Hand-over after the visit to the schools supplier

The customer fits out schools, offices and workshops where people hand in their phones at the door. They want a small locker cabinet with ten separate compartments, each with its own numbered door and its own key. They expect to take 400 cabinets a year.

**What goes in.** Each compartment takes a phone of 170 x 85 x 15 mm, in its case, lying flat with the door locked. People also leave chargers and power banks, so allow 2 kg a compartment.

**Where it goes.** Indoors and dry, on a bench or on a wall, and wiped down weekly.
- Room: 350 mm wide, 750 mm high and 250 mm deep, with the doors shut and a key left in a lock.
- Empty mass: 13 kg at most, so that one person can hang it.
- Wall screws: 5 mm, with heads up to 10 mm across. With the doors locked, nobody may be able to lift the cabinet off the wall.

**How it is treated.**
- Doors open at least 85 degrees.
- People lean on open doors. A push of 100 N at the middle of the free edge of a fully open door must leave no lasting bend.
- People also tug at locked doors. A pull of 100 N at the lock must leave no lasting bend, with the cabinet screwed to the wall.
- No gap round a shut door may exceed 2.5 mm, to keep pens and fingers out.
- With the doors locked, nothing on the outside may come undone with a screwdriver or spanner.

**Upkeep.** Keys get lost. The caretaker must be able to change one lock on site with hand tools and keep the door. No key may open a neighbour's compartment.

The customer's name goes on the front. Processes and suppliers are open.

The designer's answer:

## What a phone and a leaning pupil ask for

The phone sets the depth and the clear width. The hard load is the push on an open door: the door levers itself off its hinge over a stop only millimetres from the axis. The pull on a locked door comes next. Two kilograms on a shelf is mild.

## Ten compartments in 350 x 750 mm

A frame bar of 20 mm leaves room for folds. An open door and its stop take about 21 mm of each opening's width.

| Layout | At the brief's limits | Verdict |
|---|---|---|
| One column of ten | (750 - 11 x 20)/10 = 53 mm high openings; a 32.5 mm lock cam at mid-height cannot turn upright | Out |
| Three columns | (350 - 4 x 20)/3 = 90 mm wide openings, about 69 mm clear for an 85 mm phone | Out |
| Two columns of five | Openings of 125 x 112 mm, about 104 mm clear | Chosen |

The front is 2 x 125 + 3 x 20 = 310 mm wide and 5 x 112 + 6 x 20 = 680 mm high. Feet folded under the sides add 2 mm.

The depth is 200 mm. The stiffener behind a shut door reaches 21.2 mm back from the front, and the nearest rear flange at the phone's height is at 198 mm. That leaves 176.8 mm for the 170 mm phone.

## A front without a front panel

A separate panel with ten windows would scrap 10 x 125 x 112 / (310 x 680) = 66% of its sheet and leave raw edges. Instead, the front is folded out of the parts behind it. The sides and a centre post give the uprights. Each floor sends two tongues down as bars, then back; on the four shelves these returns are the heads of the doors below. The top folds down and back in the same way above the top row. The folds have a 2 mm outside radius.

A shell in one piece would hit the press brake's ram, so the back and top form one L and the sides are separate. Notches in the uprights are 20.5 mm high and locate the 20 mm bars.

The divider is slotted from the front to 170.5 mm, and the shelves only from 170 mm to the rear. The load-bearing shelves therefore stay nearly whole.

## Hanging five doors on one rod

| Hinge | Result |
|---|---|
| Screwed leaf hinges | Fixings on every door, and knuckles in the narrow gaps |
| Short pins for each door | Twenty pins to secure, within reach whenever a door is open |
| Curled door edge on one long rod | No fixing inside a compartment; chosen |

Each door's edge is curled to a 5.5 mm bore and runs on two nylon bushes. A 4 mm rod passes through all five doors and the sheets between them. It enters from below, and a blind rivet closes the hole.

The door's face meets the jamb's round fold at about 97 degrees, 10.7 mm from the axis. The free edge is 118.65 mm out.

- Jamb force: 100 x 118.65/10.7 = about 1,110 N.
- Hinge force: 1,110 - 100 = 1,010 N, or about 505 N at each end.
- Bearing in the 1 mm sheet: 505/(4 x 1) = 126 MPa. DC01 yields at 140 MPa or more.
- Rod, with the sheets as plain supports and 4.5 mm to mid-bush: 505 x 4.5/6.28 = 362 MPa. Cold-drawn C45 yields above 500 MPa.

The bending moment at the stop is 100 x (118.65 - 10.7) = 10,800 Nmm. A bare 1.2 mm door would see 10,800/(109 x 1.2²/6) = 413 MPa and stay bent. A 0.8 mm channel with 12 mm legs raises the second moment of area to about 980 mm⁴. The stress falls to 10,800 x 11.7/980 = 129 MPa.

## A latch behind a 1 mm lip

A bought quarter-turn cam lock suits a caretaker: one nut and one screw release it. The door face lies 8 mm behind the front, so the 5 mm lock rim stays inside. The key is the only pull.

The lip that stops the door also holds the cam. A straight cam would sit 9 mm behind the lip and let the door rattle that far. Ours is cranked 8.2 mm forward, which leaves 0.8 mm before coating. It overlaps the lip by 6 mm.

A 100 N pull at the lock puts 100 x 86.85/113.35 = 77 N on the lip's edge. The lip's worst section is at its fold, 7 mm from that edge. With the load spread at 45 degrees from the 16 mm cam, it sees 77 x 7/(30 x 1²/6) = 108 MPa.

## On the wall

Two keyholes in the back carry the cabinet. Two plain 6 mm holes take screws behind the bottom doors, so it cannot be lifted off while those are locked. Loaded, it weighs 31.9 kg, or 313 N: 313/2/(5 x 1) = 31 MPa under each upper screw.

A 100 N tug at the top left lock falls almost wholly on the upper screw behind it, with 100 x 606/642 = 94 N. The screw's head then bends the back between the top and the shelf: as a 90 mm strip, 94 x 40 x 92/132/(90 x 1²/6) = 175 MPa, above DC01's 140 MPa. The back needs a stiffening plate round each wall screw's hole. These plates aren't in the model yet, and must be sized and added before release.

Loose on a bench, the empty cabinet weighs 117 N, which acts about 85 mm behind the front of its feet, as the doors draw it forward. It tips when a top lock, 606 mm up, is tugged with 117 x 85/606 = 16 N. It must be fixed there too: through the same four holes where a wall stands behind, and else by two 5 x 25 mm screws from the bottom compartments into the bench.

These screws sit at mid-depth, 97 mm behind the front of the feet, to hold against a push as well as a tug. A 100 N tug at a top lock loads each with (100 x 606 - 117 x 85)/97/2 = 261 N. With their heads on the bare floor, 24 mm from the side, that would be 261 x 24 x 123/147 = 5,240 Nmm, or 5,240/(58 x 1²/6) = 542 MPa in a 58 mm strip, and the floor would stay bent. Instead, they hold down a 30 x 3 mm strap that lies across both feet, under the floor.

- Strap, at its 6 mm holes: 261 x 22/(24 x 3²/6) = 160 MPa. S235 yields at 235 MPa.
- Feet, 2.5 mm from the strap's end to the middle of the wall: 261 x 2.5/(35 x 1²/6) = 112 MPa.
- The strap's middle can sag 1 mm to the bench, though, and the strap then bears first on the feet's inner edges, 14.5 mm from the middle of the wall. If these took it all, they would see 261 x 14.5/(59 x 1²/6) = 385 MPa. The feet may therefore stay slightly bent before the strap's ends bear too. A 1 mm packing under the strap at each screw must stop that sag; the model lacks it so far.

The heads pass through 11 mm holes in the floor. On a wall, a plug there could be pushed up from below with a screwdriver, so the laser leaves the discs in, each on three 1 mm bridges. At 0.8 of DC01's tensile strength of 270 MPa, these hold 3 x 1 x 1 x 0.8 x 270 = 650 N. For a bench, the discs are knocked out before the cabinet is set down, as the model shows, and two push-in plugs close the holes over the screws. The plugs come in the box with the two screws; neither is modelled yet.

## Pieces and processes at 400 a year

That means 4,000 doors and 1,600 shelves, which suits laser cutting and a press brake without dedicated dies.

| Piece | Material | Process and what it asks |
|---|---|---|
| Back, sides, centre post, shelves, bottom | DC01, 1 mm | Laser, brake; inside radius 1 mm, 15 mm laps for spot welds |
| Divider | DC01, 0.8 mm | Laser, brake; flared slots |
| Door | DC01, 1.2 mm | Laser, curled edge, tumbled; lock hole 0.4 mm over size for the coat |
| Stiffener | DC01, 0.8 mm | Laser, brake, tumbled |
| Bench strap | S235 flat bar, 30 x 3 mm | Sawn, two holes drilled |
| Cam | S355, 2 mm | Laser, two bends, tumbled, zinc plated |
| Hinge rod | C45 wire, 4 mm | Straightened, cut, chamfered, zinc plated |
| Number labels; badge | PET film; PVC | Printed, die cut, self-adhesive |

The carcass and the stiffened doors are powder coated after welding, which gives a surface that wipes clean. Locks with two keys each, nuts, screws, washers, bushes, rivets and floor plugs are bought.

## Building it from the inside out

1. Slide the shelves into the divider and tack them. Add the bottom and the centre post, with jig rods in the hinge holes.
2. Put on the back and spot weld it through the open sides. Then add the left side, slide the bench strap in over its foot, add the right side and spot weld both. Tack the strap to the feet from below.
3. Weld and dress the front seams. The floors' 20 bar ends give 20 x 20 mm = 0.4 m, plus the joints at the top.
4. Coat the carcass and the doors. Fit bushes, locks and number labels to the doors.
5. Lay the cabinet on its right side, set the doors in unlocked and feed each rod through from below. Set the rivets.
6. Stick on the badge, try every key and pack the bench screws and floor plugs.

## Against the brief

| Target | Verdict |
|---|---|
| 350 x 750 x 250 mm | Met: 310 x 682 mm, and 221 mm deep with a key in a shut door |
| 13 kg empty | Met: 11.9 kg (carcass 9.3, doors 2.0, locks and small parts 0.6) |
| Phone 170 x 85 x 15 mm | Met: 176.8 mm deep, about 104 mm clear width |
| 2 kg a compartment | Met by sum: as a 160 mm strip, 20 x 160/4/(180 x 1²/6) = 27 MPa |
| Opens 85 degrees | Met: about 97 |
| 100 N on an open door | To be tested; the sums leave little margin in the door and rod holes |
| 100 N pull when locked | Missed by sum at a top lock: 175 MPa in the back at the wall screw, until the stiffening plates are added; the lip's fold is at 108 MPa by sum, and to be tested |
| Gaps up to 2.5 mm | Not shown: 1.0 below, 1.2 at the sides, 2.0 above; 0.3 mm of bush play lets the free edge sag 0.3 x 118.65/109 = 0.3 mm, and the rod's 0.6 mm of play in its holes adds 0.6 x 118.65/641 = 0.1 mm, to 2.4; the tolerances of folds and jig must be worked out against the 0.1 mm left, and the door made taller if they exceed it |
| 5 mm wall screws, no lifting off | Met: 10 mm heads pass the 11 mm keyholes and hold behind their 5.5 mm slots; the two screws behind the locked bottom doors stop lifting |
| On a bench | Open when screwed down: 112 MPa in the feet at a 100 N tug, once the strap's ends bear, but up to 385 MPa before that; the packing under the strap must be added, and the feet then tested for a lasting bend; left loose, it tips at 16 N |
| Nothing undone from outside | Met: welds, and rivets that must be drilled; on a wall, the discs stay in the floor |
| Lock changed on site, own key | Met: bought locks, keyed to differ |
| Numbered doors, customer's name | Met: labels printed 1 to 5 down the left column and 6 to 10 down the right, in black figures 8 mm high; the badge carries the customer's name in white. The model shows both without their print |

The trade-offs are ours:
- Changing one door means drilling out a rivet and drawing the rod down out of that door, which also frees the doors above it.
- The 1.0 mm lower gap leaves little room for a bent sill.
- The number label sits in from the door's edge. At the hinge axis, the open door's stop line would cross it and wear it, so its near edge is 15 mm towards the lock, 15 - 10.7 = 4.3 mm past that line.
- The latch resists a tug, not a pry bar.

design.py (build123d, millimetres) builds the pieces and their assembly, and ends with product, the parts list, where each made piece names the folder of its shop programs. Its other words: bodies: what moves as one, the first standing still; joins: how the copies of a body hold; joints: a tree, each at 0 in the pose drawn; after: joints that move first; holds_by: the pair that keeps a setting, or hand, or load; stops: copies that meet at the end of a range; order: each copy with the way it comes from, and how far; show: about six seconds of the product at work; set: formed after fitting; comes_out: pulls right out; prop: only held or worked on; carries: the load of its use; yearly: how many are made in a year; spec: the ratings, loads, sizes and flows of such a product.

FILE: design.py
"""Steel phone locker with ten doors, in two columns of five."""
from math import acos, atan2, degrees, hypot

from build123d import *


# Cabinet
WIDTH, HEIGHT, DEPTH = 310, 680, 200
COLUMNS, ROWS = 2, 5
OPENING_W, OPENING_H = 125, 112
BAR = 20
SHELL_T, INNER_T, BEND_R = 1, 0.8, 1
FLANGE, RELIEF = 15, 1  # lap for spot welds, and the room left beside it
LAP_PLAY = 0.2  # under each flange, so that the jig sets the front; the electrodes close it
PLAY, FLARE = 0.5, 4  # between sheets that slide into each other, and the lead-in of their slots
JAMB_DEPTH, RETURN_DEPTH = 16, 19  # jambs and door heads reach so far back
SLOT_Y = 170  # where the slots of divider and shelves meet
LIP = 6.5  # the door stop stands so far into the opening
KEYHOLE_D, KEYHOLE_W, KEYHOLE_L, ANCHOR_D = 11, 5.5, 12, 6  # for 5 mm wall screws
ANCHOR_PITCH, KEYHOLE_RISE = 200, 24  # between the screws, and above the middle of the top row
STRAP_L, STRAP_W, STRAP_T, STRAP_PITCH = 304, 30, 3, 260  # holds both feet to a bench, with two screws at that pitch

# Doors and hinges
DOOR_T, RECESS, GAP, HEAD_GAP, DOOR_CORNER = 1.2, 8, 1.2, 2, 1
DOOR_AJAR = 55
CURL_BORE, CURL_ANGLE = 5.5, 300
STIFFENER_W, STIFFENER_L, NUT_ROOM = 102, 88, 28
STIFFENER_LEG, LEG_WRAP, LEG_CORNER = 12, 2, 8
ROD_D, ROD_HOLE, ROD_CHAMFER = 4, 4.6, 1.2
ROD_ENTRY, ROD_FLOAT = 5.1, 3  # hole and headroom for the rivet as it is before setting
RIVET_D, RIVET_L, RIVET_HEAD_D, RIVET_HEAD_H, BULGE_D, BULGE_H = 4.8, 5.5, 9.5, 1.1, 6.5, 2  # DIN 7337 A
BUSH_BORE, BUSH_L, COLLAR_D, COLLAR_T = 4.3, 6, 8, 1
LABEL, LABEL_T, LABEL_CORNER, LABEL_DROP = 13, 0.05, 0.5, 4
LABEL_INSET = 15  # from the hinge axis, past the line where the open door meets its jamb
BADGE_W, BADGE_H, BADGE_T, BADGE_CORNER, BADGE_INSET = 33, 12, 1, 2.5, 5

# Cam lock for the standard panel hole of 19 with 16 across flats
LOCK_INSET, LOCK_TURN = 33, 90
RIM_D, RIM_TOP_D, RIM_H, RIM_LAND = 22, 17, 5, 1
LOCK_D, LOCK_FLATS, LOCK_L, LOCK_PLAY = 19, 16, 11, 0.4
PLUG_FACE_D, PLUG_CHAMFER = 15, 0.3
PLUG_D, PLUG_FACE_T, PLUG_PLAY = 12.6, 1.5, 0.1
SQUARE, SQUARE_L, SQUARE_CORNER, SQUARE_PLAY = 7, 1.8, 1, 0.2
LUG_R, LUG_ANGLE, LUG_PLAY = 7.5, 30, 0.3
NUT_FLATS, NUT_T = 22, 4
SCREW_D, SCREW_L, HEAD_D, HEAD_H = 4, 6, 8, 3.1
WASHER_D, WASHER_BORE, WASHER_T = 12, 4.3, 1
SERRATED_D, SERRATED_T = 8, 0.5  # lock washer, drawn without its teeth
CAM_L, CAM_W, CAM_T, CAM_BEND_R, CAM_HUB, CAM_CORNER = 32.5, 16, 2, 3, 10, 6
CAM_CRANK = 15  # the crank rises at 45 degrees from this radius
CAM_PLAY = 0.8  # behind the lip; the powder on door and lip leaves 0.5 of it
KEY_T, BLADE_W, BOW_D, KEY_REACH = 2, 8, 21, 24
BLADE_L, SHOULDER_W, RING_HOLE, KEY_CUTS, CUT_DEPTH = 11, 11, 5, 4, 1.2

# Phone, which the locker only holds
PHONE_W, PHONE_L, PHONE_T, PHONE_CORNER, SCREEN_T = 84, 170, 7.5, 12, 0.5
PHONE_X, PHONE_Y, PHONE_EDGE, BEZEL = -80, 22, 3, 1.5
SOCKET_W, SOCKET_H, SOCKET_DEPTH, JACK_X, JACK_D = 9, 2.6, 6, -26.5, 4
MICROPHONE_X, SPEAKER_X, SPEAKER_PITCH, SPEAKER_HOLES, SPEAKER_D = -21.5, 21.5, 2.4, 8, 1.6

# Worked out from the sizes above
PITCH_X, PITCH_Z = OPENING_W + BAR, OPENING_H + BAR
COLUMN_X = [(i - (COLUMNS - 1) / 2) * PITCH_X for i in range(COLUMNS)]
SHELL_BEND, INNER_BEND = BEND_R + SHELL_T, BEND_R + INNER_T
FOOT_Z, TOP_Z = SHELL_BEND, SHELL_BEND + HEIGHT  # the sides are folded under, and hold the front off the floor
HEAD_Z = TOP_Z - BAR
SILL_Z = [HEAD_Z - OPENING_H - i * PITCH_Z for i in range(ROWS)]
ROW_Z = [z + OPENING_H / 2 for z in SILL_Z]
BAR_L, POST_FLAT = OPENING_W + 2 * SHELL_BEND, BAR - 2 * SHELL_BEND
FLANGE_X, FLANGE_Y = WIDTH / 2 - SHELL_T - LAP_PLAY, DEPTH - SHELL_T - LAP_PLAY
FLANGE_FRONT, FLANGE_REAR = SHELL_BEND + RELIEF, FLANGE_Y - SHELL_BEND - RELIEF
MITRE_OUT, MITRE_IN = Vector(WIDTH / 2 - SHELL_BEND, TOP_Z - SHELL_BEND), Vector(COLUMN_X[-1] + BAR_L / 2, HEAD_Z + SHELL_BEND)
LIP_Y = RECESS + DOOR_T
DIVIDER_X = POST_FLAT / 2 - PLAY - INNER_T  # its left face; it passes between the ends of the bars
CURL_R = CURL_BORE / 2 + DOOR_T
HINGE_INSET, HINGE_Y = GAP + CURL_R, RECESS + CURL_R
HINGE_X = [x + OPENING_W / 2 - HINGE_INSET for x in COLUMN_X]
LEAF_W, DOOR_H = OPENING_W - HINGE_INSET - GAP, OPENING_H - COLLAR_T - HEAD_GAP
DOOR_FOOT = COLLAR_T - OPENING_H / 2
LOCK_X = HINGE_INSET + LOCK_INSET - OPENING_W
LABEL_Z = (OPENING_H - LABEL) / 2 - LABEL_DROP
JAMB_FOLD = HINGE_INSET + SHELL_BEND, HINGE_Y - SHELL_BEND  # from the hinge to the round edge that stops the open door
DOOR_SWING = round(degrees(atan2(*JAMB_FOLD) + acos((CURL_R + SHELL_BEND) / hypot(*JAMB_FOLD))), 1)
CAM_SEAT = LOCK_L + 2 * PLUG_PLAY
CAM_OFFSET = CAM_SEAT - DOOR_T - SHELL_T - CAM_PLAY
SCREW_SEAT = CAM_SEAT + CAM_T + WASHER_T + SERRATED_T
ROD_FOOT = FOOT_Z + RIVET_L
ROD_L = TOP_Z - SHELL_T - ROD_FOOT - ROD_FLOAT
UP, DOWN = (Align.CENTER, Align.CENTER, Align.MIN), (Align.CENTER, Align.CENTER, Align.MAX)


def folded(thickness, *corners, radius=BEND_R):
    """End view of a folded sheet that lies to the left of the line through its corners."""
    points = [Vector(corner) for corner in corners]
    left = [Vector(a.Y - b.Y, b.X - a.X).normalized() for a, b in zip(points, points[1:])]
    with BuildSketch() as section:
        with BuildLine():
            first, last = (Line(points[i], points[i] + left[i] * thickness) for i in (0, -1))
            for side in (0, 1):
                here = first @ side
                for corner, m, n in zip(points[1:], left, left[1:]):
                    r = radius + thickness if m.cross(n).Z > 0 else -radius
                    centre, arm = corner + (m + n) * r / (1 + m.dot(n)), side * thickness - r
                    Line(here, centre + m * arm)
                    here = RadiusArc(centre + m * arm, centre + n * arm, arm) @ 1
                Line(here, last @ side)
        make_face()
    return section.sketch


def sector(inner, outer, start, angle):
    with BuildSketch() as ring:
        with BuildLine():
            a, b = CenterArc((0, 0), inner, start, angle), CenterArc((0, 0), outer, start, angle)
            Line(a @ 0, b @ 0)
            Line(a @ 1, b @ 1)
        make_face()
    return ring.sketch


def jamb(column):
    x = COLUMN_X[column] + OPENING_W / 2
    return (x, JAMB_DEPTH), (x, 0)


def stop(column):
    x = COLUMN_X[column] - OPENING_W / 2
    return (x, 0), (x, LIP_Y), (x + LIP, LIP_Y)


def upright(top, *corners):
    """An upright of the front. Its folds are notched for the bars, which lie flush in it and take their height from it."""
    with BuildPart() as sheet:
        with BuildSketch(Plane.XY.offset(FOOT_Z)):
            add(folded(SHELL_T, *corners))
        extrude(amount=top - FOOT_Z)
        with BuildSketch(Plane.XZ):
            with Locations((0, FOOT_Z + HEIGHT / 2)), GridLocations(PITCH_X, PITCH_Z, COLUMNS, ROWS + 1):
                Rectangle(BAR_L, BAR + PLAY)
        extrude(amount=-JAMB_DEPTH, mode=Mode.SUBTRACT)
    return sheet.part


def side(hand, *corners):
    """A side wall with its upright; hand is -1 on the left and 1 on the right."""
    x = hand * WIDTH / 2
    with BuildPart() as wall:
        add(upright(MITRE_OUT.Y, *corners))  # it laps the top's flange, as a shell in one piece would hit the brake's ram
        with BuildSketch(Plane.XZ):
            Polygon(MITRE_OUT, (MITRE_IN.X, MITRE_OUT.Y), MITRE_IN, align=None)
            mirror(about=Plane.YZ)
        extrude(amount=-SHELL_T, mode=Mode.SUBTRACT)
        with BuildSketch(Plane.XZ.offset(-FLANGE_REAR)):  # the cabinet stands on this flange
            add(folded(SHELL_T, *[(x - hand * FLANGE, 0), (x, 0), (x, FLANGE)][::hand]))
        extrude(amount=FLANGE_REAR - FLANGE_FRONT)
    return wall.part


def make_left_side():
    return side(-1, (-WIDTH / 2, DEPTH - SHELL_BEND), (-WIDTH / 2, 0), *stop(0))


def make_right_side():
    return side(1, *jamb(1), (WIDTH / 2, 0), (WIDTH / 2, DEPTH - SHELL_BEND))


def make_centre_post():
    return upright(MITRE_IN.Y, *jamb(0), *stop(1))


def side_flanges(level):
    """End view of a sheet at that level, with both edges turned down."""
    return folded(SHELL_T, (FLANGE_X, level - FLANGE), (FLANGE_X, level), (-FLANGE_X, level), (-FLANGE_X, level - FLANGE))


def make_back():
    """Back and top; the top folds down into the highest bar, and under into the heads of the top doors."""
    with BuildPart() as back:
        with BuildSketch(Plane.YZ):
            add(folded(SHELL_T, (DEPTH, FOOT_Z), (DEPTH, TOP_Z), (0, TOP_Z), (0, HEAD_Z), (RETURN_DEPTH, HEAD_Z)))
        extrude(amount=FLANGE_X - SHELL_BEND, both=True)
        with BuildSketch(Plane.XZ):  # room for the three uprights; mitres and corners are welded shut and dressed
            Polygon(MITRE_OUT, MITRE_IN, (MITRE_IN.X, HEAD_Z), (MITRE_OUT.X, HEAD_Z), align=None)
            mirror(about=Plane.YZ)
            with Locations((0, HEAD_Z)):
                Rectangle(POST_FLAT, 2 * SHELL_BEND)
        extrude(amount=-RETURN_DEPTH, mode=Mode.SUBTRACT)
        with BuildSketch(Plane.XZ.offset(-FLANGE_REAR)):  # flanges of the top
            add(side_flanges(TOP_Z))
        extrude(amount=FLANGE_REAR - FLANGE_FRONT)
        with BuildSketch(Plane.XY.offset(FOOT_Z)):  # flanges of the back
            add(side_flanges(DEPTH))
        extrude(amount=HEIGHT - FLANGE - RELIEF)
        with BuildSketch(Plane.XZ.offset(-DEPTH)):
            with Locations((0, ROW_Z[0] + KEYHOLE_RISE)), GridLocations(ANCHOR_PITCH, 0, 2, 1):  # it hangs on two keyholes
                Circle(KEYHOLE_D / 2)
                SlotCenterPoint((0, KEYHOLE_L / 2), (0, KEYHOLE_L), KEYHOLE_W)
            with Locations((0, ROW_Z[-1])), GridLocations(ANCHOR_PITCH, 0, 2, 1):  # screws behind two locked doors stop it lifting off
                Circle(ANCHOR_D / 2)
        extrude(amount=SHELL_T, mode=Mode.SUBTRACT)
        with Locations(*[(x, HINGE_Y, HEAD_Z + SHELL_T) for x in HINGE_X]):
            Hole(ROD_HOLE / 2, SHELL_T)
    return back.part


def tray():
    """The floor of one row. Its two tongues fold down into the bars, and under into the heads of the next row."""
    with BuildPart() as sheet:
        with BuildSketch(Plane.YZ):  # rear flange
            add(folded(SHELL_T, (FLANGE_Y, -FLANGE), (FLANGE_Y, 0), (FLANGE_FRONT, 0)))
        extrude(amount=FLANGE_X - SHELL_BEND, both=True)
        with BuildSketch(Plane.XZ.offset(-FLANGE_FRONT)):
            add(side_flanges(0))
        extrude(amount=FLANGE_FRONT + FLANGE + RELIEF - DEPTH)
        with BuildSketch(*[Plane.YZ.offset(x) for x in COLUMN_X]):  # the seams at the bars' ends are drawn filled, as welded
            add(folded(SHELL_T, (FLANGE, 0), (0, 0), (0, -BAR), (RETURN_DEPTH, -BAR)))
        extrude(amount=BAR_L / 2, both=True)
        with Locations(*[(x, HINGE_Y) for x in HINGE_X]):  # through sill and head
            Hole(ROD_HOLE / 2)
    return sheet.part


def make_shelf():
    with BuildPart() as shelf:
        add(tray())
        with BuildSketch():  # slot for the divider, with a flared mouth and room for its rear flange
            with Locations((DIVIDER_X + INNER_T / 2, FLANGE_REAR)):
                SlotOverall(2 * (FLANGE_REAR - SLOT_Y), INNER_T + PLAY, rotation=90)
                RegularPolygon(FLARE, 4)
            with Locations((DIVIDER_X + FLANGE / 2, DEPTH)):
                Rectangle(FLANGE + 2 * FLARE, 2 * (DEPTH - FLANGE_REAR))
        extrude(amount=-FLANGE, mode=Mode.SUBTRACT)
    return shelf.part


def make_bottom():
    with BuildPart() as bottom:
        add(tray())
        with Locations(*[(x, HINGE_Y, SHELL_T - BAR) for x in HINGE_X]):  # the rods' way in, riveted shut behind them
            Hole(ROD_ENTRY / 2, SHELL_T)
        with Locations((0, DEPTH / 2)), GridLocations(STRAP_PITCH, 0, 2, 1):  # the heads of the bench screws pass through to the strap; drawn with the discs knocked out
            Hole(KEYHOLE_D / 2, SHELL_T)
    return bottom.part


def make_bench_strap():
    """It lies across both feet, under the floor, and takes two screws into a bench."""
    with BuildPart() as strap:
        Box(STRAP_L, STRAP_W, STRAP_T, align=UP)
        with GridLocations(STRAP_PITCH, 0, 2, 1):
            Hole(ANCHOR_D / 2)
    return strap.part


def make_divider():  # flanges and slots
    low, high = SILL_Z[-1], TOP_Z - SHELL_T - LAP_PLAY
    with BuildPart() as divider:
        with BuildSketch(Plane.XY.offset(low + INNER_BEND)):
            add(folded(INNER_T, (FLANGE, FLANGE_Y), (0, FLANGE_Y), (0, FLANGE_FRONT)))
        extrude(amount=high - low - 2 * INNER_BEND)
        with BuildSketch(Plane.XZ.offset(-FLANGE_REAR)):
            add(folded(INNER_T, (FLANGE, high), (0, high), (0, low), (FLANGE, low)))
        extrude(amount=FLANGE_REAR - RETURN_DEPTH - RELIEF)
        with BuildSketch(Plane.YZ):
            with Locations(*[(FLANGE_FRONT, z + (PLAY - SHELL_T) / 2) for z in SILL_Z[:-1]]):  # each shelf rests in a flared slot
                Rectangle(2 * (SLOT_Y + PLAY - FLANGE_FRONT), SHELL_T + PLAY)
                RegularPolygon(FLARE, 4)
        extrude(amount=INNER_T, mode=Mode.SUBTRACT)
    return divider.part


def lock_section(play):
    """The standard 19 x 16 outline of a cam lock's body, or of its hole."""
    with BuildSketch() as outline:
        Circle((LOCK_D + play) / 2)
        Rectangle(LOCK_FLATS + play, RIM_D, mode=Mode.INTERSECT)
    return outline.sketch


def make_door():
    """The hinge edge is curled about the z axis; z = 0 is the middle of the opening."""
    with BuildPart() as door:
        with BuildSketch(Plane.XZ.offset(CURL_R)) as leaf:
            with Locations((0, DOOR_FOOT)):
                Rectangle(LEAF_W, DOOR_H, align=(Align.MAX, Align.MIN))
            fillet(leaf.vertices().group_by(Axis.X)[0], DOOR_CORNER)
        extrude(amount=-DOOR_T)
        revolve(door.faces().sort_by(Axis.X)[-1], Axis.Z, CURL_ANGLE)
        with BuildSketch(Plane.XZ.offset(CURL_R)):
            with Locations((LOCK_X, 0)):
                add(lock_section(LOCK_PLAY))
        extrude(amount=-DOOR_T, mode=Mode.SUBTRACT)
    return door.part


def make_stiffener():
    """A channel on the back of the door; its legs sit on the curl, and lead the force of the open stop to its ends."""
    web, tips, w = -CURL_BORE / 2, STIFFENER_LEG - CURL_BORE / 2, STIFFENER_W / 2
    with BuildPart() as stiffener:
        with BuildSketch(Plane.YZ.offset(LEG_WRAP - CURL_R)):
            add(folded(INNER_T, (tips, w), (web, w), (web, -w), (tips, -w)))
        extrude(amount=-STIFFENER_L - LEG_WRAP)
        fillet(stiffener.edges().filter_by(Axis.Z).group_by(Axis.Y)[-1].group_by(Axis.X)[0], LEG_CORNER)
        with BuildSketch():
            Circle(CURL_R)
            Rectangle(CURL_R, CURL_R, align=Align.MAX)
        extrude(amount=w, both=True, mode=Mode.SUBTRACT)
        with BuildSketch(Plane.XZ.offset(-web)):
            SlotCenterPoint((LOCK_X - NUT_ROOM, 0), (LOCK_X, 0), NUT_ROOM)
        extrude(amount=-INNER_T, mode=Mode.SUBTRACT)
    return stiffener.part


def make_hinge_rod():
    """It stands on a rivet, shut in under the top; its chamfer finds the holes."""
    with BuildPart() as rod:
        Cylinder(ROD_D / 2, ROD_L, align=UP)
        chamfer(rod.edges().filter_by(GeomType.CIRCLE), ROD_CHAMFER)
    return rod.part


def make_hinge_bush():
    """One sits in each end of a door's curl; the lower one's collar carries the door."""
    with BuildPart() as bush:
        Cylinder(COLLAR_D / 2, COLLAR_T, align=DOWN)
        Cylinder(CURL_BORE / 2, BUSH_L - COLLAR_T, align=UP)
        Hole(BUSH_BORE / 2)
    return bush.part


def make_rivet():
    """A blind rivet, as set."""
    with BuildPart() as rivet:
        Cylinder(RIVET_HEAD_D / 2, RIVET_HEAD_H, align=DOWN)
        fillet(rivet.edges().sort_by(Axis.Z)[0], RIVET_HEAD_H / 2)
        Cylinder(RIVET_D / 2, RIVET_L, align=UP)
        with Locations((0, 0, SHELL_T)):
            Cylinder(BULGE_D / 2, BULGE_H, align=UP)
    return rivet.part


def make_cam():
    """Cranked towards the door; the housing's lug runs in the cutaway of its hub."""
    with BuildPart() as cam:
        with BuildSketch(Plane.XZ):
            add(folded(CAM_T, (0, 0), (-CAM_CRANK, 0), (-CAM_CRANK - CAM_OFFSET, CAM_OFFSET), (-CAM_L, CAM_OFFSET), radius=CAM_BEND_R))
        extrude(amount=CAM_W / 2, both=True)
        fillet(cam.edges().filter_by(Axis.Z).group_by(Axis.X)[0], CAM_CORNER)
        Cylinder(CAM_HUB, CAM_T, align=DOWN)
        with BuildSketch():
            RectangleRounded(SQUARE + SQUARE_PLAY, SQUARE + SQUARE_PLAY, SQUARE_CORNER)
            add(sector(LUG_R - LUG_PLAY, CAM_HUB + 1, -90 - LUG_ANGLE / 2, LOCK_TURN + LUG_ANGLE))
        extrude(amount=-CAM_T, mode=Mode.SUBTRACT)
    return cam.part


def make_label():
    """Self-adhesive number square, drawn without its print."""
    with BuildPart() as label:
        with BuildSketch():
            RectangleRounded(LABEL, LABEL, LABEL_CORNER)
        extrude(amount=LABEL_T)
    return label.part


def make_badge():
    """Self-adhesive name plate, drawn without its print."""
    with BuildPart() as badge:
        with BuildSketch():
            RectangleRounded(BADGE_W, BADGE_H, BADGE_CORNER)
        extrude(amount=BADGE_T)
    return badge.part


def make_lock_housing():
    """z points out of the door, whose face is z = 0."""
    with BuildPart() as housing:
        with BuildSketch():
            add(lock_section(0))
        extrude(amount=-LOCK_L)
        with BuildSketch(Plane.XZ):
            Polygon((0, 0), (RIM_D / 2, 0), (RIM_D / 2, RIM_LAND), (RIM_TOP_D / 2, RIM_H), (0, RIM_H), align=None)
        revolve(axis=Axis.Z)
        with BuildSketch(Plane.XY.offset(-LOCK_L)):  # stop lug
            add(sector(LUG_R, LOCK_D / 2, -90 - LUG_ANGLE / 2, LUG_ANGLE))
        extrude(amount=-CAM_T)
        with Locations((0, 0, RIM_H)):
            CounterBoreHole(PLUG_D / 2 + PLUG_PLAY / 2, PLUG_FACE_D / 2 + 2 * PLUG_PLAY, PLUG_FACE_T)
    return housing.part

def make_lock_plug():
    with BuildPart() as plug:
        with Locations((0, 0, RIM_H)):
            Cylinder(PLUG_FACE_D / 2, PLUG_FACE_T, align=DOWN)
            Cylinder(PLUG_D / 2, RIM_H + CAM_SEAT, align=DOWN)
        chamfer(plug.edges().sort_by(Axis.Z)[-1], PLUG_CHAMFER)
        with BuildSketch(Plane.XY.offset(-CAM_SEAT)):
            RectangleRounded(SQUARE, SQUARE, SQUARE_CORNER)
        extrude(amount=-SQUARE_L)
        with Locations((0, 0, -CAM_SEAT - SQUARE_L)):
            Cylinder(SCREW_D / 2, SCREW_L, align=UP, mode=Mode.SUBTRACT)
        with BuildSketch(Plane.XY.offset(RIM_H)):  # keyway, with a groove for the key's rib
            Rectangle(KEY_T + PLUG_PLAY, BLADE_W + PLUG_PLAY)
            with Locations((KEY_T / 2, 0)):
                RegularPolygon(KEY_T / 2 + PLUG_PLAY, 4)
        extrude(amount=-BLADE_L - 3 * PLUG_PLAY, mode=Mode.SUBTRACT)
    return plug.part


def make_key():
    with BuildPart() as key:
        with BuildSketch(Plane.YZ):
            with Locations((0, KEY_REACH - BOW_D / 2)):
                Circle(BOW_D / 2)
            Rectangle(SHOULDER_W, BOW_D / 2, align=(Align.CENTER, Align.MIN))
            Rectangle(BLADE_W, BLADE_L, align=(Align.CENTER, Align.MAX))
            with Locations((0, KEY_REACH - RING_HOLE)):
                Circle(RING_HOLE / 2, mode=Mode.SUBTRACT)
            with Locations(*[(BLADE_W / 2, -BLADE_L * (i + 1) / KEY_CUTS) for i in range(KEY_CUTS)]):  # even bitting
                RegularPolygon(CUT_DEPTH, 4, mode=Mode.SUBTRACT)
        extrude(amount=KEY_T / 2, both=True)
        with BuildSketch():
            with Locations((KEY_T / 2, 0)):
                RegularPolygon(KEY_T / 2, 4)
        extrude(amount=-BLADE_L)
    return key.part


def make_lock_nut():
    with BuildPart() as nut:
        with BuildSketch():
            RegularPolygon(NUT_FLATS / 2, 6, major_radius=False)
            Circle(LOCK_D / 2, mode=Mode.SUBTRACT)
        extrude(amount=-NUT_T)
    return nut.part


def make_cam_screw():
    with BuildPart() as screw:
        Cylinder(HEAD_D / 2, HEAD_H, align=UP)
        fillet(screw.edges().sort_by(Axis.Z)[-1], HEAD_H / 2)
        Cylinder(SCREW_D / 2, SCREW_L, align=DOWN)
        with BuildSketch(Plane.XY.offset(HEAD_H)):
            Rectangle(SCREW_D, SCREW_D / 4)
            Rectangle(SCREW_D / 4, SCREW_D)
        extrude(amount=-HEAD_H / 2, mode=Mode.SUBTRACT)
    return screw.part


def make_washer(outside, bore, thickness):
    with BuildPart() as washer:
        Cylinder(outside / 2, thickness, align=UP)
        Hole(bore / 2)
    return washer.part

def make_phone():
    with BuildPart() as phone:
        with BuildSketch():
            RectangleRounded(PHONE_W, PHONE_L, PHONE_CORNER, align=(Align.CENTER, Align.MIN))
        extrude(amount=PHONE_T)
        fillet(phone.edges().group_by(Axis.Z)[0], PHONE_EDGE)
        fillet(phone.edges().group_by(Axis.Z)[-1], BEZEL)
        with BuildSketch(Plane.XZ.shift_origin((0, 0, PHONE_T / 2))):
            SlotOverall(SOCKET_W, SOCKET_H)
            with Locations((JACK_X, 0)):
                Circle(JACK_D / 2)
            with Locations((MICROPHONE_X, 0)):
                Circle(SPEAKER_D / 2)
            with Locations((SPEAKER_X, 0)), GridLocations(SPEAKER_PITCH, 0, SPEAKER_HOLES, 1):
                Circle(SPEAKER_D / 2)
        extrude(amount=-SOCKET_DEPTH, mode=Mode.SUBTRACT)
    return phone.part


def make_phone_screen():
    with BuildPart() as screen:
        with BuildSketch():
            RectangleRounded(PHONE_W, PHONE_L, PHONE_CORNER, align=(Align.CENTER, Align.MIN))
            offset(amount=-BEZEL)
        extrude(amount=SCREEN_T)
    return screen.part


NUMBERS = range(1, COLUMNS * ROWS + 1)
AJAR = [DOOR_AJAR if n == 1 else 0 for n in NUMBERS]
TURNED = [LOCK_TURN if n == 1 else 0 for n in NUMBERS]
HINGES = [Pos(x, HINGE_Y, z) for x in HINGE_X for z in ROW_Z]
DOORS = [hinge * Rot(Z=angle) for hinge, angle in zip(HINGES, AJAR)]
FACES = [door * Pos(Y=-CURL_R) * Rot(X=90) for door in DOORS]
LOCKS = [face * Pos(X=LOCK_X) for face in FACES]
PLUGS = [lock * Rot(Z=-angle) for lock, angle in zip(LOCKS, TURNED)]
BUSHES_AT = Pos(Z=DOOR_FOOT), Pos(Z=DOOR_FOOT + DOOR_H) * Rot(X=180)
LABEL_AT = Pos(-LABEL_INSET - LABEL / 2, LABEL_Z)  # on every door
BADGE_AT = Pos(BADGE_INSET + (BADGE_W - WIDTH) / 2, 0, TOP_Z - BADGE_INSET - BADGE_H / 2) * Rot(X=90)

if __name__ == "__main__":
    shelf, door, stiffener = make_shelf(), make_door(), make_stiffener()
    rod, bush, rivet, cam, label = make_hinge_rod(), make_hinge_bush(), make_rivet(), make_cam(), make_label()
    housing, plug, nut, screw = make_lock_housing(), make_lock_plug(), make_lock_nut(), make_cam_screw()
    washer, serrated = make_washer(WASHER_D, WASHER_BORE, WASHER_T), make_washer(SERRATED_D, WASHER_BORE, SERRATED_T)
    assembly = Compound(children=[
        Pos() * make_back(),  # Back-1
        Pos() * make_left_side(),  # Left side-1
        Pos() * make_right_side(),  # Right side-1
        Pos() * make_centre_post(),  # Centre post-1
        Pos(X=DIVIDER_X) * make_divider(),  # Divider-1
        *[Pos(Z=z) * shelf for z in SILL_Z[:-1]],  # Shelf
        Pos(Z=SILL_Z[-1]) * make_bottom(),  # Bottom-1
        Pos(0, DEPTH / 2, SHELL_T + LAP_PLAY) * make_bench_strap(),  # Bench strap-1
        *[Pos(x, HINGE_Y, ROD_FOOT) * rod for x in HINGE_X],  # Hinge rod
        *[Pos(x, HINGE_Y, FOOT_Z) * rivet for x in HINGE_X],  # Rivet
        *[at * end * bush for at in DOORS for end in BUSHES_AT],  # Hinge bush
        *[at * door for at in DOORS],  # Door
        *[at * stiffener for at in DOORS],  # Stiffener
        *[at * LABEL_AT * label for at in FACES],  # Label
        *[at * housing for at in LOCKS],  # Lock housing
        *[at * Pos(Z=-DOOR_T) * nut for at in LOCKS],  # Lock nut
        *[at * plug for at in PLUGS],  # Lock plug
        *[at * Pos(Z=-CAM_SEAT) * cam for at in PLUGS],  # Cam
        *[at * Pos(Z=-CAM_SEAT - CAM_T - WASHER_T) * washer for at in PLUGS],  # Cam washer
        *[at * Pos(Z=-SCREW_SEAT) * serrated for at in PLUGS],  # Lock washer
        *[at * Pos(Z=-SCREW_SEAT) * Rot(X=180) * screw for at in PLUGS],  # Cam screw
        PLUGS[0] * Pos(Z=RIM_H) * make_key(),  # Key-1
        BADGE_AT * make_badge(),  # Badge-1
        Pos(PHONE_X, PHONE_Y, SILL_Z[0]) * make_phone(),  # Phone-1
        Pos(PHONE_X, PHONE_Y, SILL_Z[0] + PHONE_T) * make_phone_screen(),  # Phone screen-1
    ])

PAINT = "#eee9e1 paint"
LOCK = "wafer cam lock 19 x 16, 11 long, quarter turn, keyed to differ, with two keys each"
FRONT, BELOW = (0, -1, 0), (0, 0, -1)
OUTWARD = [Plane(lock).z_dir for lock in LOCKS]
SHELVES = [f"Shelf-{i}" for i in range(1, ROWS)]
TRAYS, SIDES = [*SHELVES, "Bottom-1"], ["Left side-1", "Right side-1"]
ON_PLUG = ["Cam", "Cam washer", "Lock washer", "Cam screw"]
STOP_OF = ["Left side-1"] * ROWS + ["Centre post-1"] * ROWS
JAMB_OF = ["Centre post-1"] * ROWS + ["Right side-1"] * ROWS
COMPARTMENT_LOAD, DOOR_PULL = 20, 100  # newtons; the pull with the cabinet screwed to the wall
HOOK_ANGLE = 8


def each(n, *pieces):
    return [f"{piece}-{n}" for piece in pieces]


def bushes(n):
    return [f"Hinge bush-{2 * n - 1}", f"Hinge bush-{2 * n}"]


def painted(name):
    return {"folder": name.lower().replace(" ", "_"), "material": "steel DC01", "finish": PAINT}


def hang_door(n):
    """The door is welded and coated, its bushes and lock are fitted on the bench, then it is set in its opening."""
    out, hinge = OUTWARD[n - 1], HINGES[n - 1].position
    bench = [{"put": each(n, "Door")},
             {"put": each(n, "Stiffener"), "from": -out, "travel": 30},
             *[{"put": [bush], "from": (0, 0, way), "travel": 10} for bush, way in zip(bushes(n), (-1, 1))],
             {"put": each(n, "Lock housing", "Lock plug"), "from": out, "travel": 30},
             *[{"put": each(n, piece), "from": -out, "travel": 30} for piece in ("Lock nut", *ON_PLUG)],
             {"put": each(n, "Label"), "from": out, "travel": 10}]
    hooked = {"turn": {"at": hinge + (-LEAF_W, LIP_Y - HINGE_Y, 0), "axis": (0, 0, -1), "angle": HOOK_ANGLE},
              "path": [(LIP, -1, 0), (0, -50, 0)]}
    return [{"group": f"door {n}", "steps": bench},
            {"put": [f"@door {n}"], **({"from": FRONT, "travel": 50} if AJAR[n - 1] else hooked)}]


product = {
    "name": "Ten-door phone locker",
    "yearly": 400,
    "pieces": {
        **{name: painted(name) for name in ("Back", "Left side", "Right side", "Centre post", "Divider", "Shelf", "Bottom", "Door", "Stiffener")},
        "Bench strap": {**painted("Bench strap"), "material": "structural steel S235"},
        "Hinge rod": {"folder": "hinge_rod", "material": "steel C45", "finish": "zinc steel"},
        "Cam": {"folder": "cam", "material": "structural steel S355", "finish": "zinc steel"},
        "Label": {"folder": "label", "material": "PET", "finish": "#c4a25a plastic"},
        "Badge": {"folder": "badge", "material": "PVC", "finish": "black plastic"},
        "Lock housing": {"bought": LOCK, "material": "zinc", "finish": "chrome",
                         "threads": [{"male": True, "d": LOCK_D, "pitch": 1, "from": (0, 0, 0), "to": (0, 0, -LOCK_L)}]},
        "Lock plug": {"bought": LOCK, "material": "zinc", "finish": "chrome",
                      "threads": [{"male": False, "d": SCREW_D, "pitch": 0.7, "from": (0, 0, -CAM_SEAT - SQUARE_L),
                                   "to": (0, 0, SCREW_L - CAM_SEAT - SQUARE_L)}]},
        "Lock nut": {"bought": "cam lock nut M19x1", "material": "steel", "finish": "zinc steel",
                     "threads": [{"male": False, "d": LOCK_D, "pitch": 1, "from": (0, 0, 0), "to": (0, 0, -NUT_T)}]},
        "Key": {"bought": "cut key, supplied with its cam lock", "material": "brass", "finish": "nickel"},
        "Cam screw": {"bought": "ISO7045 M4x6"},
        "Cam washer": {"bought": "large washer ISO 7093, 4.3 x 12 x 1", "material": "steel", "finish": "zinc steel"},
        "Lock washer": {"bought": "serrated lock washer DIN 6798 A, 4.3 x 8 x 0.5", "material": "spring steel", "finish": "zinc steel"},
        "Hinge bush": {"bought": "nylon flanged bush 4.3 x 5.5 x 6, flange 8 x 1", "material": "PA6", "finish": "white plastic"},
        "Rivet": {"bought": "blind rivet DIN 7337 A 4.8 x 6, steel", "material": "steel", "finish": "zinc steel", "set": True},
        "Phone": {"bought": "mobile phone", "material": "aluminium", "finish": "aluminium", "grams": 170, "prop": True},
        "Phone screen": {"bought": "mobile phone", "material": "glass", "finish": "#140c0c plastic", "prop": True},  # dark glass
    },
    "bodies": {
        "cabinet": ["Back-1"],
        **{f"door {n}": each(n, "Door", "Stiffener", "Label", "Lock housing", "Lock nut") + bushes(n) for n in NUMBERS},
        **{f"plug {n}": each(n, "Lock plug", *ON_PLUG) for n in NUMBERS},
        "key": ["Key-1"],
    },
    "joins": [
        *[[copy, "Divider-1", "weld"] for copy in TRAYS],  # TIG tacks at the shelves and spot welds on the bottom, while open all round
        *[[copy, "Back-1", "weld"] for copy in (*TRAYS, "Divider-1")],  # spot welds in the flanges, through the open sides
        *[[copy, wall, "weld"] for copy in (*TRAYS, "Back-1") for wall in SIDES],  # spot welds with a long arm, and seams as at the post
        *[["Bench strap-1", wall, "weld"] for wall in SIDES],  # tacks along the edges of the feet, from below
        *[[copy, "Centre post-1", "weld"] for copy in (*TRAYS, "Back-1")],  # short TIG seams across the bars' ends, dressed flush
        *[[*each(n, "Stiffener", "Door"), "weld"] for n in NUMBERS],  # spot welds in the web; the legs are tacked to the curl
        *[[bush, f"Door-{n}", "press"] for n in NUMBERS for bush in bushes(n)],
        *[[f"Rivet-{i + 1}", "Bottom-1", "stake"] for i in range(COLUMNS)],
        *[[*each(i + 1, "Hinge rod", "Rivet"), "rests"] for i in range(COLUMNS)],
        *[[*each(n, "Label", "Door"), "glue"] for n in NUMBERS],
        ["Badge-1", "Back-1", "glue"],
        ["Phone-1", "Shelf-1", "rests"],
    ],
    "joints": [
        *[{"name": f"swing {n}", "type": "hinge", "on": "cabinet", "moves": f"door {n}", "at": hinge.position, "axis": (0, 0, 1),
           "range": [-ajar, DOOR_SWING - ajar], "holds_by": "hand", **({} if ajar else {"after": {f"lock {n}": LOCK_TURN}})}
          for n, hinge, ajar in zip(NUMBERS, HINGES, AJAR)],
        *[{"name": f"lock {n}", "type": "hinge", "on": f"door {n}", "moves": f"plug {n}", "at": lock.position, "axis": -out,
           "range": [-turned, LOCK_TURN - turned], "holds_by": each(n, "Lock housing", "Lock plug")}
          for n, lock, out, turned in zip(NUMBERS, LOCKS, OUTWARD, TURNED)],
        {"name": "key", "type": "slide", "on": "plug 1", "moves": "key", "at": LOCKS[0].position, "axis": OUTWARD[0],
         "range": [0, 2 * BLADE_L], "comes_out": True, "after": {"lock 1": -LOCK_TURN}},
    ],
    "stops": [
        *[{"joint": f"swing {n}", "at": at - ajar, "between": [f"Door-{n}", other]}
          for n, ajar, lip, edge in zip(NUMBERS, AJAR, STOP_OF, JAMB_OF) for at, other in ((0, lip), (DOOR_SWING, edge))],
        *[{"joint": f"lock {n}", "at": at - turned, "between": each(n, "Cam", "Lock housing")}
          for n, turned in zip(NUMBERS, TURNED) for at in (0, LOCK_TURN)],
        {"joint": "key", "at": 0, "between": ["Key-1", "Lock plug-1"]},
    ],
    "order": [
        # the carcass is welded in a jig that holds the front flush, with jig rods in the hinge holes
        {"put": ["Divider-1"]},
        *[{"put": [copy], "from": FRONT, "travel": DEPTH} for copy in SHELVES],
        {"put": ["Bottom-1"], "from": BELOW, "travel": 30},
        {"put": ["Centre post-1"], "from": FRONT, "travel": 30},
        {"put": ["Back-1"], "path": [(0, 0, 2 * BAR), (0, DEPTH, 0)]},
        {"put": ["Left side-1"], "from": (-1, 0, 0), "travel": 40},
        {"put": ["Bench strap-1"], "from": (1, 0, 0), "travel": WIDTH},  # over the left foot, before the right one closes the way
        {"put": ["Right side-1"], "from": (1, 0, 0), "travel": 40},
        # the carcass is powder coated here, before anything else goes in
        {"put": ["Phone-1", "Phone screen-1"], "from": FRONT, "travel": DEPTH},
        *[step for n in NUMBERS for step in hang_door(n)],
        # with the cabinet on its right side, each door lies on its jamb and the rod is fed on a door at a time
        {"put": ["Hinge rod-1", "Hinge rod-2"], "from": BELOW, "travel": HEIGHT},
        {"put": ["Rivet-1", "Rivet-2"], "from": BELOW, "travel": 10},
        {"put": ["Badge-1"], "from": FRONT, "travel": 10},
        {"put": ["Key-1"], "from": OUTWARD[0], "travel": 2 * BLADE_L},
    ],
    "show": [
        {"move": {"swing 1": -DOOR_AJAR}, "seconds": 1.2},
        {"move": {"lock 1": -LOCK_TURN}, "seconds": 0.7},
        {"move": {"key": 2 * BLADE_L}, "seconds": 0.7},
        {"move": {"key": 0}, "seconds": 0.7},
        {"move": {"lock 1": 0}, "seconds": 0.7},
        {"move": {"swing 1": DOOR_SWING - DOOR_AJAR}, "seconds": 1.4},
        {"move": {"swing 1": 0}, "seconds": 0.7},
    ],
    "carries": [{"on": ["Shelf-2"], "newtons": COMPARTMENT_LOAD * COLUMNS}],  # every shelf carries the same
    "spec": {"size": [WIDTH, None, TOP_Z], "grams": 11900,
             "loads": [{"on": f"Lock housing-{n}", "newtons": DOOR_PULL, "way": FRONT} for n in (3, 8)]},  # any door
}
